Workshops that drill with pillar and bench machines change drills many times a day. They need a keyless drill chuck: one that a user sets and releases with two bare hands, with no loose tool to lose or to leave in place. It should be a middle-priced product, bought for daily work and expected to be repaired rather than thrown away. A repairer must be able to open it, clean it, renew worn parts and close it again.

The chuck fits the short taper on the machine's arbor. It works among chips, dust and cutting oil, and the shanks may be oily. The machine drills in its forward direction only. Hands and sleeves come near it, so nothing may stand out from its round outline. The heaviest work is a 16 mm drill in steel. Smaller drills are fed more lightly and take less torque.

The maker is a precision turning shop that works in batches. It will not pay for dies or moulds, and the chucks are put together by hand at a bench.

| Need | Target or limit |
|---|---|
| Plain round shanks gripped | 3 to 16 mm |
| Arbor, Jacobs taper JT3 | 20.599 mm at the large end, 30.956 mm long, 3°3'3" included |
| Drilling torque on a 16 mm shank, after tightening by hand with 3 N·m | 14 N·m without slipping |
| Hand torque to release after that cut | 6 N·m at most |
| Turns from fully open to fully closed | 12 at most |
| Largest diameter | 55 mm |
| Length at its longest setting | 125 mm |
| Mass | 1.2 kg at most |
| Run-out of a gripped test bar | 0.1 mm at most |
| Volume | 10,000 a year |

The designer's answer:

**Three newton metres must hold fourteen**

The hand supplies 3 N·m and the cut takes 14 N·m, perhaps on an oily shank. I assume friction of 0.10 on oiled steel and 0.15 on dry.

Three jaws are pushed up a cone by a central screw. With a Tr10 x 2 thread (mean radius 4.5 mm, lead angle 4.05°, friction angle 5.9° oiled), the thrust is 3 N·m / (4.5 mm × tan 9.95°) = 3.8 kN. On a cone of 20° a side that holds about 6.3 N·m on an oily 16 mm shank, which is too little. The cut itself must therefore tighten the chuck.

A left-hand thread does this. The machine drives the body while the drill holds back jaws and spindle, so the spindle advances. At 14 N·m the thrust rises to 14 / (4.5 mm × tan 9.95°) = 17.7 kN oiled, which is the load case for every piece in the path of the thrust.

**Choices that decide the grip**

| Choice | Alternative | Why it loses |
|---|---|---|
| Central screw | Ring nut round the jaws, about 15 mm in radius | 3 N·m gives only about 1.6 kN |
| Left-hand thread | Right-hand | The cut would slacken the jaws |
| Ball thrust race | Plain face at 16.5 mm radius | Its friction cuts the hand's thrust from 3.8 to 1.2 kN |
| Cone of 20° a side | 15° | Chamber and screw each grow 7 mm: about 126 mm closed |
| | 30° | On oily shanks, self-tightening starts only at 11 mm |
| Pitch 2 mm | 3 mm | Lead angle of 6.4° exceeds the oiled friction angle, so it runs back |
| | 1.5 mm | 13 turns |
| Screwed hood | Pressed sleeve | Hard to open for repair |

**Jaw travel sets the outline**

The spindle's stroke is 19.5 mm, so each jaw moves 19.5 × tan 20° = 7.1 mm inward. The opening runs from 16.7 to 2.5 mm, in 9.75 turns. Opening stops when the spindle's head meets the body; closing stops when it meets the floor of the guide's chamber.

The flange corners of the open jaws reach a radius of 22.2 mm. The hood is bored 45.2 mm to clear them and knurled at 50 mm, which leaves 2 mm of wall under the knurl. In tension that section sees 17.7 kN / 304 mm² = 58 MPa. The jaws also push outward with about 12 kN each; how far that bends and stresses the hood must be worked out.

**Turning the jaws and bringing them back**

Hood and shell turn together. A 4 mm pin in the jaw guide stands in the shell's slot, so the guide turns too and carries the jaws round. T-shaped hooks on their heels turn the spindle and slide outward or inward in its head. When the spindle draws back, the hooks pull the jaws with it, and sloping steps in the guide lift them apart. No spring is needed.

**Keeping thrust away from the taper**

The force runs from spindle to body, over 20 balls of 5 mm to the shell, into the hood and back to the jaws. Twenty is the most that fit on the 33.1 mm ball circle. The body's flange and nut lie ahead of the socket's floor, so this loop does not pass through the socket's wall.

The socket is 33.5 mm deep, 2.5 mm more than the arbor needs. With the jaws open, the spindle's tail stops level with the floor.

**Keeping the drill central**

The shell runs on the body with 0.03 mm of play. The hood sits on a ground spigot with 0.02 mm and is screwed to a shoulder. The M45 x 1 thread is tightened to 60 N·m, giving roughly 12 kN of preload oiled, or 8 kN dry. At full thrust the shoulder may unload, so the spigot, not the thread, does the centring.

**The rear grip**

The body's flange must enter the shell from the front, so the wide rear collar has to be a separate piece. It slips on, because a press fit would squeeze the socket's mouth. The point of an M4 set screw keys it and stays 0.2 mm off the floor of its hole. The screw's outer end lies 2 mm below the surface. The collar's rim overlaps the shell by 4 mm to keep out chips.

**Pieces for a turning shop**

At 10,000 a year and without dies, bar and tube are the natural start. Most wear faces are hardened and then ground.

| Piece | Material | Process, and what it asks |
|---|---|---|
| Body | 16MnCr5 | Turn, thread, case-harden except the nut, grind; wheel reliefs at the flange and behind the taper |
| Shell | 16MnCr5 | Turn from tube, mill the slot, case-harden, grind bores, race, spigot and shoulder in one holding; slot open at the end |
| Hood | 16MnCr5 | Turn, knurl, case-harden, grind cone and spigot seat in one holding; a short cylinder instead of a sharp edge at the mouth |
| Jaw guide | 16MnCr5 | Turn, mill at three indexes, case-harden, grind; R0.5 in the steps, closed ring at the rear |
| Spindle | 42CrMo4 | Turn, thread, drill and mill T-slots, harden and temper; half-round slot roots |
| Jaw, 3 | 100Cr6 | Mill from flat bar, harden through, grind; straight back, relief under the flange |
| Collar | 11SMnPb30 | Turn and knurl from tube, tap, blacken |

Bought parts are the 20 balls, a 4 x 6 mm slotted spring pin (ISO 8752) and an M4 x 10 dog-point set screw (ISO 4028) with a locking patch.

**Closing it up at the bench**

1. Press the pin into the guide.
2. Oil the spindle and screw it into the body.
3. Grease the shell's race and lay in the balls.
4. Lower the body in from the front, then the guide with its pin in the slot.
5. Grease the jaws and slide them in radially.
6. Screw on the hood.
7. Slip on the collar, run the set screw in until it touches, and back it off a quarter turn.

**Check against the brief**

| Target | Verdict |
|---|---|
| 3 to 16 mm shanks | Met: 2.5 to 16.7 mm |
| JT3 arbor | Met: 20.599 mm at the mouth, 3°3'3" included, and 2.5 mm of depth to spare |
| 14 N·m at 16 mm without slipping | To be tested. For torque alone, friction could hold about 29 N·m with the chuck oiled, 20 dry, but feed thrust uses the same friction, and its share must be worked out |
| Release at 6 N·m | To be tested. With a dry thread, 13.6 kN × 4.5 mm × tan 4.8° = 5.1 N·m, plus ball friction, which may add 0.9 N·m at most |
| Two bare hands, no loose tool | No tool needed: knurled hood turns against knurled collar. Release by hand hangs on the line above |
| 12 turns | Met: 9.75 |
| 55 mm diameter | Met: 50 mm |
| 125 mm length | Met: 112.3 mm closed, 103.3 mm open |
| 1.2 kg | Met: 168 cm³ of outline less about 34 cm³ of hollows, × 7.85 g/cm³ = 1.05 kg |
| 0.1 mm run-out | To be tested; journal and spigot play account for 0.05 mm, to which tilt and grinding errors must be added |
| Nothing standing out | Met: round outline, sunk screw; closed jaws reach 9.3 mm past the nose, but inside its diameter |
| Can be opened for repair | Not yet shown: hood and collar both come off, but hood and shell need spanner flats, or a clamp that holds 60 N·m |
| Chips, dust and oil | To be tested; there is no seal, and the jaw slots are open at the nose; they need a cover if chips jam the jaws |
| 10,000 a year, middle price | No dies or moulds needed; not costed, which must be done before release |

The spindle is the weakest piece estimated so far. I estimate about 800 MPa in its head at full torque, close to its fatigue limit, so the 4.5 mm floor under its T-slots must be thickened, and it needs an endurance test. The ball races see an estimated 3,250 MPa, also to be tested.

Self-tightening has a lower limit of shank diameter: 9 mm × tan 9.95° × tan 25.7° / friction, which is 5.1 mm on a dry shank and 7.6 mm on an oily one. Below that, the hand's grip must do, about 3 N·m at the limit and less on thinner shanks; the torque of such drills has still to be set against it. If the chuck's own thread and cone run dry, the limit on an oily shank rises to 11 mm. Such a drill can take more than the hand's grip holds and may slip, so thread and cone must be kept oiled. Running in reverse can loosen the grip.

design.py (build123d, millimetres) builds the pieces and their assembly, and ends with product, the parts list, where each made piece names the folder of its shop programs.

FILE: design.py
"""Keyless self-tightening drill chuck, 3 to 16 mm, on a Jacobs taper JT3."""
from math import ceil, cos, radians, sin, tan

from build123d import *


# Places along the axis (_Z) count from the collar's back face toward the nose.
LENGTH = 101
EDGE = 0.5  # chamfer of edges
FIT = 0.03  # play of ground journals and slides
FLOAT = 0.15  # end play of the body's flange
RELIEF_W, RELIEF = 1.5, 0.3  # undercut where a grinding wheel runs out
RAMP, ROOT_R = 0.3, 0.6  # slope into an undercut, and radius at its shoulder
POINT = tan(radians(20))  # slope of a 140 degree drill's point
KNURL_TEETH, KNURL_ROW, KNURL_DEPTH = 130, 1.1, 0.35  # diamond knurl, 30 degrees: teeth round, row to row, depth

# Collar
COLLAR_D, COLLAR_L = 48.5, 12.5
CUP_D = 46
HUB_L = 8
SET_D, SET_PITCH, SET_L, SET_KEY, SET_KEY_L = 4, 0.7, 10, 2, 2.5  # set screw ISO 4028 and its hexagon socket
DOG_D, DOG_L = 2.5, 2  # its point keys the collar, and stays off the floor of its hole so that the socket stays round
DOG_HOLE_D, DOG_GAP = 2.55, 0.2

# Shell
SHELL_Z = HUB_L + 0.5
LIP_D, LIP_Z = 44.5, 12
NECK_D, NECK_Z = 41.5, 31.5
BAND_D, BAND_Z = 48.5, 36.5
SEAM_Z = 45
SHELL_END_Z = 63
JOURNAL_D = 28
RACE_D, RACE_Z, RACE_R = 38.2, 36, 2.6
SPIGOT_D, SPIGOT_Z, SPIGOT_FIT, SPIGOT_LEAD = 45.5, 52, 0.02, 0.3  # ground, centres the hood and its cone
HOOD_THREAD, HOOD_PITCH = 45, 1  # M45 x 1
NECKING_D, NECKING_W = 43.5, 2  # thread relief

# Hood
KNURL_D, KNURL_Z = 50, 71
TAPER_Z = 80.5
NOSE_D, MOUTH_D = 33, 23
CONE_ANGLE = 20  # a side
CONE_D = 22.5  # of the inner cone, in the plane of the nose
ROOM_D, ROOM_Z = 45.2, 64.5  # room for the open jaws
HOOD_THREAD_Z = SPIGOT_Z + NECKING_W
SLOPE = tan(radians(CONE_ANGLE))

# Balls and drive pin
BALL_D, BALLS = 5, 20
PIN_D, PIN_L, PIN_WALL, PIN_LEAD, PIN_SLIT = 4, 6, 0.8, 0.75, 0.48  # spring pin ISO 8752, as fitted
PIN_R, PIN_Z = 15.7, 58  # it stands on the floor of a blind hole
PIN_SLOT_W = 4.2  # takes the pin's free end
PIN_ANGLE = 180  # midway between two jaws

# Body
JT3_D, JT3_L, JT3_ANGLE = 20.599, 30.956, 3 + 3 / 60 + 3 / 3600  # Jacobs taper No. 3
SOCKET_Z = -2  # the socket's mouth stands behind the collar
TAPER_END_Z = SOCKET_Z + JT3_L
SOCKET_END_D, SOCKET_END_Z = 19.6, 31.5
TAIL_HOLE_D, NUT_Z = 11, 43
FLANGE_D, FLANGE_L = 37.8, 5
FLANGE_Z = RACE_Z + BALL_D + 0.02  # the balls bear at a slant in the rounded races
PILOT_D = 26  # journal in the jaw guide
BODY_END_Z = 60.5

# Spindle, from the back of its head
SCREW_D, SCREW_PITCH, SCREW_ANGLE = 10, 2, 30  # Tr10 x 2 left-hand, ISO 2904
SCREW_ROOT_D, NUT_CORE_D, NUT_ROOT_D = 7.5, 8, 10.5
GROOVE_W, BACKLASH = 0.6, 0.1  # at the root; the spindle's groove is wider by the backlash
SCREW_L = BODY_END_Z - SOCKET_END_Z  # the tail never enters the arbor's socket
SCREW_NECK_D, SCREW_NECK_W, SCREW_NECK_R = 7.4, 3, 1.6
HEAD_D, HEAD_L = 25.7, 8.5
BEVEL_L = 4  # head and chamber narrow with the cone, which leaves the guide's ledges thick
FLOOR = 4.5  # under the T-slots
TEE_W, TEE_H, THROAT_W = 8, 2, 3.6  # the undercut has half-round roots, against cracks beside the jaws' heels
RECESS_D = 8
STROKE = 19.5

# Jaw: x outward from the gripping edge, z from the heel
JAWS = 3
JAW_L, HEEL_H = 25.8, 13.5
TIP_H, WEB_H = 6.6, 4.4  # at the tip: to the back, and to the underside of the flange
WEB_W, JAW_W = 5.2, 8
BACK_R = 11
LAND, FLANK_ANGLE = 0.4, 120
NOTCH_W, NOTCH = 1, 0.4  # grinding relief under the flange
HOOK_W, HOOK_Z, HOOK_L = 3.2, 1.8, 2.6  # neck that runs in the spindle's T-slot

# Jaw guide
GUIDE_Z = FLANGE_Z + FLANGE_L + FLOAT
GUIDE_END_Z = LENGTH + 0.3
BORE_D = 17
CHAMBER_D = 26.4
CHAMBER_Z = BODY_END_Z + HEAD_L + STROKE  # its floor stops the spindle
SLOT_W, STEP_W = WEB_W + FIT, JAW_W + 0.4
STEP_CORNER = 0.5  # against cracks in the quench
SLOT_L, SLOT_DEPTH = 38.5, 11.5  # along the step to the centre of the slot's round end, and under the step
STEP_R = CONE_D / 2 - (TIP_H - WEB_H) - 0.25  # of the step, in the plane of the nose

# Setting
OPENING = 7
CLOCK = 63  # angle of the first jaw about the axis


def cone_r(z):
    """Radius of the cone that hood and guide share."""
    return CONE_D / 2 + (LENGTH - z) * SLOPE


def cone_z(d):
    return LENGTH - (d - CONE_D) / 2 / SLOPE


def socket_r(z):
    return JT3_D / 2 - (z - SOCKET_Z) * tan(radians(JT3_ANGLE / 2))


def jaw_x(tip_height, z):
    """Height over the gripping edge of a line that runs with the jaw's back."""
    return tip_height + (JAW_L - z) * SLOPE


def corner(section, r, z):
    return section.vertices().sort_by_distance((r, z))[0]


def knurl_grooves(d, z0, z1):
    """What the knurling wheels press out of a diameter: a sleeve lined with rows of four-sided pits."""
    rows = ceil((z1 - z0) / KNURL_ROW)

    def node(i, j):
        r, a = d / 2 - (KNURL_DEPTH if (i + j) % 2 else 0.01), radians(180 * i / KNURL_TEETH)
        return r * cos(a), r * sin(a), z0 + j * KNURL_ROW

    column = [Face(Wire.make_polygon([node(j % 2, j), node(j % 2 + i, j), node(j % 2, j + k)]))
              for j in range(rows + 1) for i in (-1, 1) for k in (-1, 1) if 0 <= j + k <= rows]
    flanks = [place * face for place in PolarLocations(0, KNURL_TEETH) for face in column]
    outside = Solid.make_cylinder(d / 2 + 1, rows * KNURL_ROW, Plane.XY.offset(z0)).faces().sort_by(Axis.Z)
    ends = [Face(end.outer_wire(), [Wire.make_polygon([node(i, j) for i in range(2 * KNURL_TEETH)])]) for end, j in zip(outside[::2], (0, rows))]
    return Solid(Shell([*flanks, *ends, outside[1]]))


def thread_turn(root_d, open_d, width):
    """One left-hand turn of the trapezoidal groove, which is so wide at its root."""
    wide = width + abs(open_d - root_d) * tan(radians(SCREW_ANGLE / 2))
    with BuildPart() as turn:
        with BuildSketch(Plane.XZ):
            Polygon((root_d / 2, -width / 2), (open_d / 2, -wide / 2), (open_d / 2, wide / 2), (root_d / 2, width / 2), align=None)
        with BuildLine():
            Helix(SCREW_PITCH, SCREW_PITCH, root_d / 2, lefthand=True)
        sweep(is_frenet=True)
    return turn.part


def make_collar():
    with BuildPart() as collar:
        Cylinder(COLLAR_D / 2, COLLAR_L, align=(Align.CENTER, Align.CENTER, Align.MIN))
        chamfer(collar.edges().filter_by(GeomType.CIRCLE), EDGE)
        with Locations((0, 0, COLLAR_L)):
            CounterBoreHole(JOURNAL_D / 2, CUP_D / 2, COLLAR_L - HUB_L)
        chamfer(collar.edges().filter_by(GeomType.CIRCLE).group_by(SortBy.RADIUS)[0], EDGE)
        with BuildSketch(Plane.YZ), Locations((0, HUB_L / 2)):  # tapped for the set screw
            Circle(SET_D / 2)
        extrude(amount=COLLAR_D, mode=Mode.SUBTRACT)
        add(knurl_grooves(COLLAR_D, 0, COLLAR_L), mode=Mode.SUBTRACT, clean=False)
    return collar.part


def make_shell():
    flare, lead, spigot = (LIP_D - NECK_D) / 2, (HOOD_THREAD - NECKING_D) / 2, (SPIGOT_D - SPIGOT_FIT) / 2
    with BuildPart() as shell:
        with BuildSketch(Plane.XZ) as section:
            with BuildLine():
                Polyline(
                    (LIP_D / 2, LIP_Z), (LIP_D / 2, SHELL_Z + EDGE), (LIP_D / 2 - EDGE, SHELL_Z),
                    (JOURNAL_D / 2 + EDGE, SHELL_Z), (JOURNAL_D / 2, SHELL_Z + EDGE), (JOURNAL_D / 2, RACE_Z - EDGE),
                    (JOURNAL_D / 2 + EDGE, RACE_Z), (RACE_D / 2, RACE_Z), (RACE_D / 2, SHELL_END_Z - EDGE), (RACE_D / 2 + EDGE, SHELL_END_Z),
                    (NECKING_D / 2, SHELL_END_Z), (HOOD_THREAD / 2, SHELL_END_Z - lead),
                    (HOOD_THREAD / 2, SPIGOT_Z + NECKING_W + lead), (NECKING_D / 2, SPIGOT_Z + NECKING_W), (NECKING_D / 2, SPIGOT_Z),
                    (spigot - SPIGOT_LEAD, SPIGOT_Z), (spigot, SPIGOT_Z - SPIGOT_LEAD), (spigot, SEAM_Z + RELIEF_W + RELIEF / RAMP),
                    (spigot - RELIEF, SEAM_Z + RELIEF_W), (spigot - RELIEF, SEAM_Z),
                    (BAND_D / 2, SEAM_Z), (BAND_D / 2, BAND_Z), (NECK_D / 2, NECK_Z), (NECK_D / 2, LIP_Z + flare),
                )
                RadiusArc((NECK_D / 2, LIP_Z + flare), (LIP_D / 2, LIP_Z), -flare)
            make_face()
            fillet(corner(section, RACE_D / 2, RACE_Z), RACE_R)
            fillet([corner(section, NECKING_D / 2, SPIGOT_Z), corner(section, spigot - RELIEF, SEAM_Z)], ROOT_R)
        revolve(axis=Axis.Z)
        with BuildSketch(Plane.YZ.rotated((0, 0, PIN_ANGLE))):  # slot for the drive pin
            SlotCenterPoint((0, SHELL_END_Z), (0, PIN_Z - EDGE), PIN_SLOT_W)
        extrude(amount=HOOD_THREAD, mode=Mode.SUBTRACT)
    return shell.part


def make_hood():
    rise, seat, run_out = (KNURL_D - BAND_D) / 2, SPIGOT_D / 2, SPIGOT_D / 2 + RELIEF
    with BuildPart() as hood:
        with BuildSketch(Plane.XZ):
            Polygon(
                (BAND_D / 2, SEAM_Z), (KNURL_D / 2, SEAM_Z + rise), (KNURL_D / 2, KNURL_Z),
                (BAND_D / 2, KNURL_Z + rise), (BAND_D / 2, TAPER_Z), (NOSE_D / 2, LENGTH),
                (MOUTH_D / 2, LENGTH), (MOUTH_D / 2, cone_z(MOUTH_D)), (ROOM_D / 2, cone_z(ROOM_D)),
                (ROOM_D / 2, ROOM_Z), (HOOD_THREAD / 2, ROOM_Z - (ROOM_D - HOOD_THREAD) / 2 / RAMP),
                (HOOD_THREAD / 2, HOOD_THREAD_Z), (run_out, HOOD_THREAD_Z - (run_out - HOOD_THREAD / 2)), (run_out, SPIGOT_Z + RELIEF / RAMP),
                (seat, SPIGOT_Z), (seat, SEAM_Z + SPIGOT_LEAD), (seat + SPIGOT_LEAD, SEAM_Z),
                align=None,
            )
        revolve(axis=Axis.Z)
        add(knurl_grooves(KNURL_D, SEAM_Z, KNURL_Z + rise), mode=Mode.SUBTRACT, clean=False)
    return hood.part


def make_body():
    journal, pilot = (JOURNAL_D - FIT) / 2, (PILOT_D - FIT) / 2
    mouth, front, sink = SOCKET_Z + EDGE, FLANGE_Z + FLANGE_L, (TAIL_HOLE_D - NUT_CORE_D) / 2
    turn = thread_turn(NUT_ROOT_D, NUT_CORE_D - EDGE, GROOVE_W)
    with BuildPart() as body:
        with BuildSketch(Plane.XZ) as section:
            Polygon(
                (journal - EDGE, SOCKET_Z), (journal, mouth), (journal, FLANGE_Z),
                (FLANGE_D / 2, FLANGE_Z), (FLANGE_D / 2, front), (pilot - RELIEF, front), (pilot - RELIEF, front + RELIEF_W),
                (pilot, front + RELIEF_W + RELIEF / RAMP), (pilot, BODY_END_Z - EDGE), (pilot - EDGE, BODY_END_Z),
                (TAIL_HOLE_D / 2, BODY_END_Z), (NUT_CORE_D / 2, BODY_END_Z - sink), (NUT_CORE_D / 2, NUT_Z + sink * POINT),
                (TAIL_HOLE_D / 2, NUT_Z), (TAIL_HOLE_D / 2, SOCKET_END_Z),
                (SOCKET_END_D / 2, SOCKET_END_Z), (SOCKET_END_D / 2, TAPER_END_Z + RELIEF / RAMP), (socket_r(TAPER_END_Z), TAPER_END_Z),
                (socket_r(mouth), mouth), (socket_r(mouth) + EDGE, SOCKET_Z),
                align=None,
            )
            fillet(corner(section, journal, FLANGE_Z), RACE_R)
            fillet([corner(section, pilot - RELIEF, front), corner(section, SOCKET_END_D / 2, SOCKET_END_Z)], ROOT_R)
        revolve(axis=Axis.Z)
        for k in range(ceil((BODY_END_Z - NUT_Z) / SCREW_PITCH) + 1):
            add(Pos(0, 0, BODY_END_Z - (k + 0.5) * SCREW_PITCH) * turn, mode=Mode.SUBTRACT, clean=False)
        with Locations(Plane((journal, 0, HUB_L / 2), z_dir=(1, 0, 0))):
            Hole(DOG_HOLE_D / 2, DOG_L)  # for the set screw's point
    return body.part


def make_spindle():
    lead = (SCREW_D - SCREW_NECK_D) / 2
    turn = thread_turn(SCREW_ROOT_D, SCREW_D + EDGE, GROOVE_W + BACKLASH)
    with BuildPart() as spindle:
        with BuildSketch(Plane.XZ) as section:
            Polygon(
                (0, -SCREW_L), (SCREW_NECK_D / 2, -SCREW_L), (SCREW_D / 2, lead - SCREW_L), (SCREW_D / 2, -SCREW_NECK_W - lead),
                (SCREW_NECK_D / 2, -SCREW_NECK_W), (SCREW_NECK_D / 2, 0), (HEAD_D / 2 - EDGE, 0), (HEAD_D / 2, EDGE),
                (HEAD_D / 2, HEAD_L - BEVEL_L), (HEAD_D / 2 - BEVEL_L * SLOPE, HEAD_L), (RECESS_D / 2, HEAD_L), (RECESS_D / 2, FLOOR), (0, FLOOR),
                align=None,
            )
            fillet(corner(section, SCREW_NECK_D / 2, 0), SCREW_NECK_R)
        revolve(axis=Axis.Z)
        for k in range(2, ceil(SCREW_L / SCREW_PITCH) + 1):
            add(Pos(0, 0, -k * SCREW_PITCH) * turn, mode=Mode.SUBTRACT, clean=False)
        with BuildSketch(*[Plane.YZ.rotated((0, 0, k * 360 / JAWS)) for k in range(JAWS)]), Locations((0, FLOOR + TEE_H / 2)):
            SlotOverall(TEE_W, TEE_H)
        extrude(amount=HEAD_D, mode=Mode.SUBTRACT)
        with PolarLocations(0, JAWS), Locations((0, 0, FLOOR)):
            Box(HEAD_D, THROAT_W, HEAD_L, align=(Align.MIN, Align.CENTER, Align.MIN), mode=Mode.SUBTRACT)
    return spindle.part


def step_plane(angle):
    """The step on which a jaw's flange slides: origin in the plane of the nose, x toward the nose, z outward."""
    a = radians(CONE_ANGLE)
    return Plane(Rot(0, 0, angle) * Plane((STEP_R, 0, LENGTH), (-sin(a), 0, cos(a)), (cos(a), 0, sin(a))).location)


def make_guide():
    outside, floor_r = RACE_D - FIT, CHAMBER_D / 2 - BEVEL_L * SLOPE
    with BuildPart() as guide:
        with BuildSketch(Plane.XZ) as section:
            Polygon(
                (outside / 2 - EDGE, GUIDE_Z), (outside / 2, GUIDE_Z + EDGE), (outside / 2, cone_z(outside)),
                (cone_r(GUIDE_END_Z - EDGE), GUIDE_END_Z - EDGE), (cone_r(GUIDE_END_Z) - EDGE, GUIDE_END_Z),
                (BORE_D / 2, GUIDE_END_Z), (BORE_D / 2, CHAMBER_Z), (floor_r, CHAMBER_Z), (CHAMBER_D / 2, CHAMBER_Z - BEVEL_L),
                (CHAMBER_D / 2, BODY_END_Z + (CHAMBER_D - PILOT_D) / 2 / RAMP), (PILOT_D / 2, BODY_END_Z),
                (PILOT_D / 2, GUIDE_Z + EDGE), (PILOT_D / 2 + EDGE, GUIDE_Z),
                align=None,
            )
            fillet(corner(section, floor_r, CHAMBER_Z), ROOT_R)
        revolve(axis=Axis.Z)
        for plane in (step_plane(k * 360 / JAWS) for k in range(JAWS)):
            with BuildSketch(plane):
                SlotCenterPoint((0, 0), (-SLOT_L, 0), SLOT_W)
            extrude(amount=SLOT_DEPTH, both=True, mode=Mode.SUBTRACT)
            with BuildSketch(Plane(plane.origin, plane.y_dir, plane.x_dir)):
                RectangleRounded(STEP_W, TIP_H, STEP_CORNER, align=(Align.CENTER, Align.MIN))
            extrude(amount=SLOT_L, both=True, mode=Mode.SUBTRACT)
        with BuildSketch(Plane.YZ.rotated((0, 0, PIN_ANGLE)).offset(PIN_R)), Locations((0, PIN_Z)):
            Circle(PIN_D / 2)
        extrude(amount=outside, mode=Mode.SUBTRACT)
    return guide.part


def back_plane():
    """Across the axis of the jaw's rounded back, which runs parallel to the cone."""
    a = radians(CONE_ANGLE)
    return Plane((TIP_H - BACK_R / cos(a), 0, JAW_L), z_dir=(-sin(a), 0, cos(a)))


def make_jaw():
    flank = (WEB_W - LAND) / 2 / tan(radians(FLANK_ANGLE / 2))
    neck = HOOK_Z + HOOK_L
    notch_h = WEB_H - NOTCH_W / cos(radians(CONE_ANGLE))
    with BuildPart() as jaw:
        with BuildSketch():  # web and gripping edge
            Polygon((0, -LAND / 2), (flank, -WEB_W / 2), (HEEL_H, -WEB_W / 2), (HEEL_H, WEB_W / 2), (flank, WEB_W / 2), (0, LAND / 2), align=None)
        extrude(amount=JAW_L)
        with BuildSketch(Plane.XZ):  # flange
            Polygon((WEB_H, JAW_L), (jaw_x(WEB_H, neck), neck), (HEEL_H, neck), (HEEL_H, JAW_L), align=None)
        extrude(amount=JAW_W / 2, both=True)
        with BuildSketch(back_plane()):
            Circle(BACK_R)
        extrude(amount=2 * JAW_L, both=True, mode=Mode.INTERSECT)
        with BuildSketch(Plane.XZ.offset(WEB_W / 2 - NOTCH)):
            Polygon((notch_h, JAW_L), (jaw_x(notch_h, neck), neck), (jaw_x(WEB_H, neck), neck), (WEB_H, JAW_L), align=None)
        notch = extrude(amount=NOTCH, mode=Mode.SUBTRACT)
        with BuildSketch(Plane.XZ.offset(HOOK_W / 2)), Locations((0, HOOK_Z)):
            Rectangle(HEEL_H, HOOK_L, align=Align.MIN)
        hook = extrude(amount=JAW_W, mode=Mode.SUBTRACT)
        mirror([notch, hook], Plane.XZ, mode=Mode.SUBTRACT)
    return jaw.part


def make_pin():
    with BuildPart() as pin:
        with Locations((0, 0, PIN_L / 2)):
            Cylinder(PIN_D / 2, PIN_L)
            chamfer(pin.edges().filter_by(GeomType.CIRCLE), PIN_LEAD, PIN_WALL / 2)
            Cylinder(PIN_D / 2 - PIN_WALL, PIN_L, mode=Mode.SUBTRACT)
            Box(PIN_SLIT, PIN_D, PIN_L, align=(Align.CENTER, Align.MAX, Align.CENTER), mode=Mode.SUBTRACT)  # in the line of the load
    return pin.part


def make_set_screw():
    with BuildPart() as screw:
        with BuildSketch(Plane.XZ):
            Polygon(
                (0, 0), (DOG_D / 2, 0), (DOG_D / 2, DOG_L), (SET_D / 2 - EDGE, DOG_L), (SET_D / 2, DOG_L + EDGE),
                (SET_D / 2, SET_L - EDGE), (SET_D / 2 - EDGE, SET_L), (0, SET_L),
                align=None,
            )
        revolve(axis=Axis.Z)
        with BuildSketch(Plane.XY.offset(SET_L)):
            RegularPolygon(SET_KEY / 2, 6, major_radius=False)
        extrude(amount=-SET_KEY_L, mode=Mode.SUBTRACT)
    return screw.part


def make_ball():
    with BuildPart() as ball:
        Sphere(BALL_D / 2)
    return ball.part


if __name__ == "__main__":
    chuck = Location((0, 0, KNURL_D / 2), (90, 0, 0)) * Rot(0, 0, CLOCK)
    heel_z = cone_z(OPENING + 2 * TIP_H) - JAW_L
    fed = heel_z - FLOOR - BODY_END_Z
    held = chuck * Rot(0, 0, 360 * fed / SCREW_PITCH)  # body and collar, against which the sleeve has been turned
    spokes = [chuck * Rot(0, 0, k * 360 / JAWS) for k in range(JAWS)]
    jaw, ball = make_jaw(), make_ball()
    assembly = Compound(children=[
        held * make_body(),  # Body-1
        held * make_collar(),  # Collar-1
        held * Location(((JOURNAL_D - FIT) / 2 - DOG_L + DOG_GAP, 0, HUB_L / 2), (0, 90, 0)) * make_set_screw(),  # Set screw-1
        chuck * make_shell(),  # Shell-1
        chuck * make_hood(),  # Hood-1
        chuck * make_guide(),  # Jaw guide-1
        chuck * Pos(0, 0, BODY_END_Z + fed) * make_spindle(),  # Spindle-1
        *[spoke * Pos(OPENING / 2, 0, heel_z) * jaw for spoke in spokes],  # Jaw
        chuck * Rot(0, 0, PIN_ANGLE) * Location((PIN_R, 0, PIN_Z), (0, 90, 0)) * make_pin(),  # Drive pin-1
        *[chuck * Pos(0, 0, (RACE_Z + FLANGE_Z) / 2) * place * ball for place in PolarLocations((JOURNAL_D - FIT + RACE_D) / 4, BALLS)],  # Ball
    ])

    def point(place, x, z):
        return list((place * Pos(x, 0, z)).position)

    def way(place, x, z):
        return list((place * Pos(x, 0, z)).position - place.position)

    def thread(male, d, pitch, z0, z1):
        return [{"male": male, "d": d, "pitch": pitch, "from": [0, 0, z0], "to": [0, 0, z1]}]

    nose, back = way(chuck, 0, 1), way(chuck, 0, -1)
    per_degree = SCREW_PITCH / 360
    shut, wide = (fed - STROKE) / per_degree, fed / per_degree
    slant = cos(radians(CONE_ANGLE))
    balls = [f"Ball-{k + 1}" for k in range(BALLS)]
    steel = "case-hardening steel 16MnCr5"
    product = {
        "name": "Keyless drill chuck 3-16 mm, JT3",
        "yearly": 10000,
        "pieces": {
            "Body": {"folder": "body", "material": steel, "finish": "bright steel"},
            "Collar": {"folder": "collar", "material": "free-cutting steel 11SMnPb30", "finish": "blackened steel"},
            "Shell": {"folder": "shell", "material": steel, "finish": "bright steel", "threads": thread(True, HOOD_THREAD, HOOD_PITCH, HOOD_THREAD_Z, SHELL_END_Z)},
            "Hood": {"folder": "hood", "material": steel, "finish": "bright steel", "threads": thread(False, HOOD_THREAD, HOOD_PITCH, HOOD_THREAD_Z, ROOM_Z)},
            "Jaw guide": {"folder": "jaw_guide", "material": steel, "finish": "bright steel"},
            "Spindle": {"folder": "spindle", "material": "alloy steel 42CrMo4", "finish": "bright steel"},
            "Jaw": {"folder": "jaw", "material": "bearing steel 100Cr6", "finish": "bright steel"},
            "Drive pin": {"bought": f"slotted spring pin ISO 8752 {PIN_D} x {PIN_L}, heavy duty", "material": "spring steel", "finish": "oiled spring steel", "grams": 0.35},
            "Set screw": {"bought": f"set screw with dog point ISO 4028 M{SET_D} x {SET_L}, 45H, with locking patch", "material": "alloy steel 42CrMo4",
                          "finish": "blackened steel", "grams": 0.75, "threads": thread(True, SET_D, SET_PITCH, SET_L, DOG_L)},
            "Ball": {"bought": f"BALL {BALL_D}"},
        },
        "bodies": {
            "body": ["Body-1", "Collar-1", "Set screw-1"],
            "sleeve": ["Shell-1", "Hood-1", "Jaw guide-1", "Drive pin-1", *balls],
            "spindle": ["Spindle-1"],
            **{f"jaw {k + 1}": [f"Jaw-{k + 1}"] for k in range(JAWS)},
        },
        "joins": [["Drive pin-1", "Jaw guide-1", "press"]],
        "joints": [
            {"name": "sleeve", "type": "hinge", "on": "body", "moves": "sleeve", "at": point(chuck, 0, RACE_Z), "axis": nose, "range": [shut, wide],
             "holds_by": ["Spindle-1", "Body-1"]},  # their oiled thread locks itself
            {"name": "feed", "type": "slide", "on": "sleeve", "moves": "spindle", "at": point(chuck, 0, heel_z), "axis": nose, "range": [-fed, STROKE - fed]},
            *[{"name": f"jaw {k + 1}", "type": "slide", "on": "sleeve", "moves": f"jaw {k + 1}", "at": point(spoke, cone_r(CHAMBER_Z), CHAMBER_Z),
               "axis": way(spoke, -SLOPE * slant, slant), "range": [-fed / slant, (STROKE - fed) / slant]} for k, spoke in enumerate(spokes)],
        ],
        "couples": [{"follows": "feed", "drive": "sleeve", "ratio": -per_degree, "left": True, "between": ["Spindle-1", "Body-1"]}],
        "loops": [{"type": "slot", "between": ["spindle", f"jaw {k + 1}"], "at": point(spoke, OPENING / 2 + WEB_H, heel_z + HOOK_Z / 2),
                   "axis": nose, "along": way(spoke, 1, 0)} for k, spoke in enumerate(spokes)],
        "stops": [
            {"joint": "feed", "at": -fed, "between": ["Spindle-1", "Body-1"]},
            {"joint": "feed", "at": STROKE - fed, "between": ["Spindle-1", "Jaw guide-1"]},
        ],
        "order": [
            {"group": "guide", "steps": [{"put": ["Jaw guide-1"]}, {"put": ["Drive pin-1"], "from": way(chuck * Rot(0, 0, PIN_ANGLE), 1, 0), "travel": PIN_L}]},
            {"group": "screw", "steps": [
                {"put": ["Body-1"]}, {"put": ["Spindle-1"], "from": nose, "travel": SCREW_L, "lead": -SCREW_PITCH, "at": point(chuck, 0, NUT_Z)}]},
            {"put": ["Shell-1"]},
            *[{"put": [name], "from": nose, "travel": 25} for name in balls],
            {"put": ["@screw"], "from": nose, "travel": 62},
            {"put": ["@guide"], "from": nose, "travel": 40},
            *[{"put": [f"Jaw-{k + 1}"], "from": way(spoke, 1, 0), "travel": 25} for k, spoke in enumerate(spokes)],
            {"put": ["Hood-1"], "from": nose, "travel": 62},
            {"put": ["Collar-1"], "from": back, "travel": 18},
            {"put": ["Set screw-1"], "from": way(held, 1, 0), "travel": 14},  # run in until it touches, then a quarter turn back; its patch locks it
        ],
        "fills": [{"in": "Shell-1", "of": "lithium grease", "litres": 0.001}],  # beds the balls in their race, and coats journals and jaw slides
        "show": [{"move": {"sleeve": wide}, "seconds": 2.2}, {"move": {"sleeve": shut}, "seconds": 3}, {"move": {"sleeve": 0}, "seconds": 1.2}],
        "stands": False,
        "mounted": ["Body-1"],
        "part_of": "pillar drill",
        "spec": {
            "mates": [["Body-1", "JT3 chuck", point(chuck, 0, SOCKET_Z), back]],
            "size": [KNURL_D, 106, KNURL_D],
            "grams": 1050,
            "work": [{"drive": "sleeve", "by": "hand", "out": "feed", "travel": STROKE, "newtons": 2500}],
            "loads": [{"joint": "sleeve", "newton_metres": 14}],
        },
    }
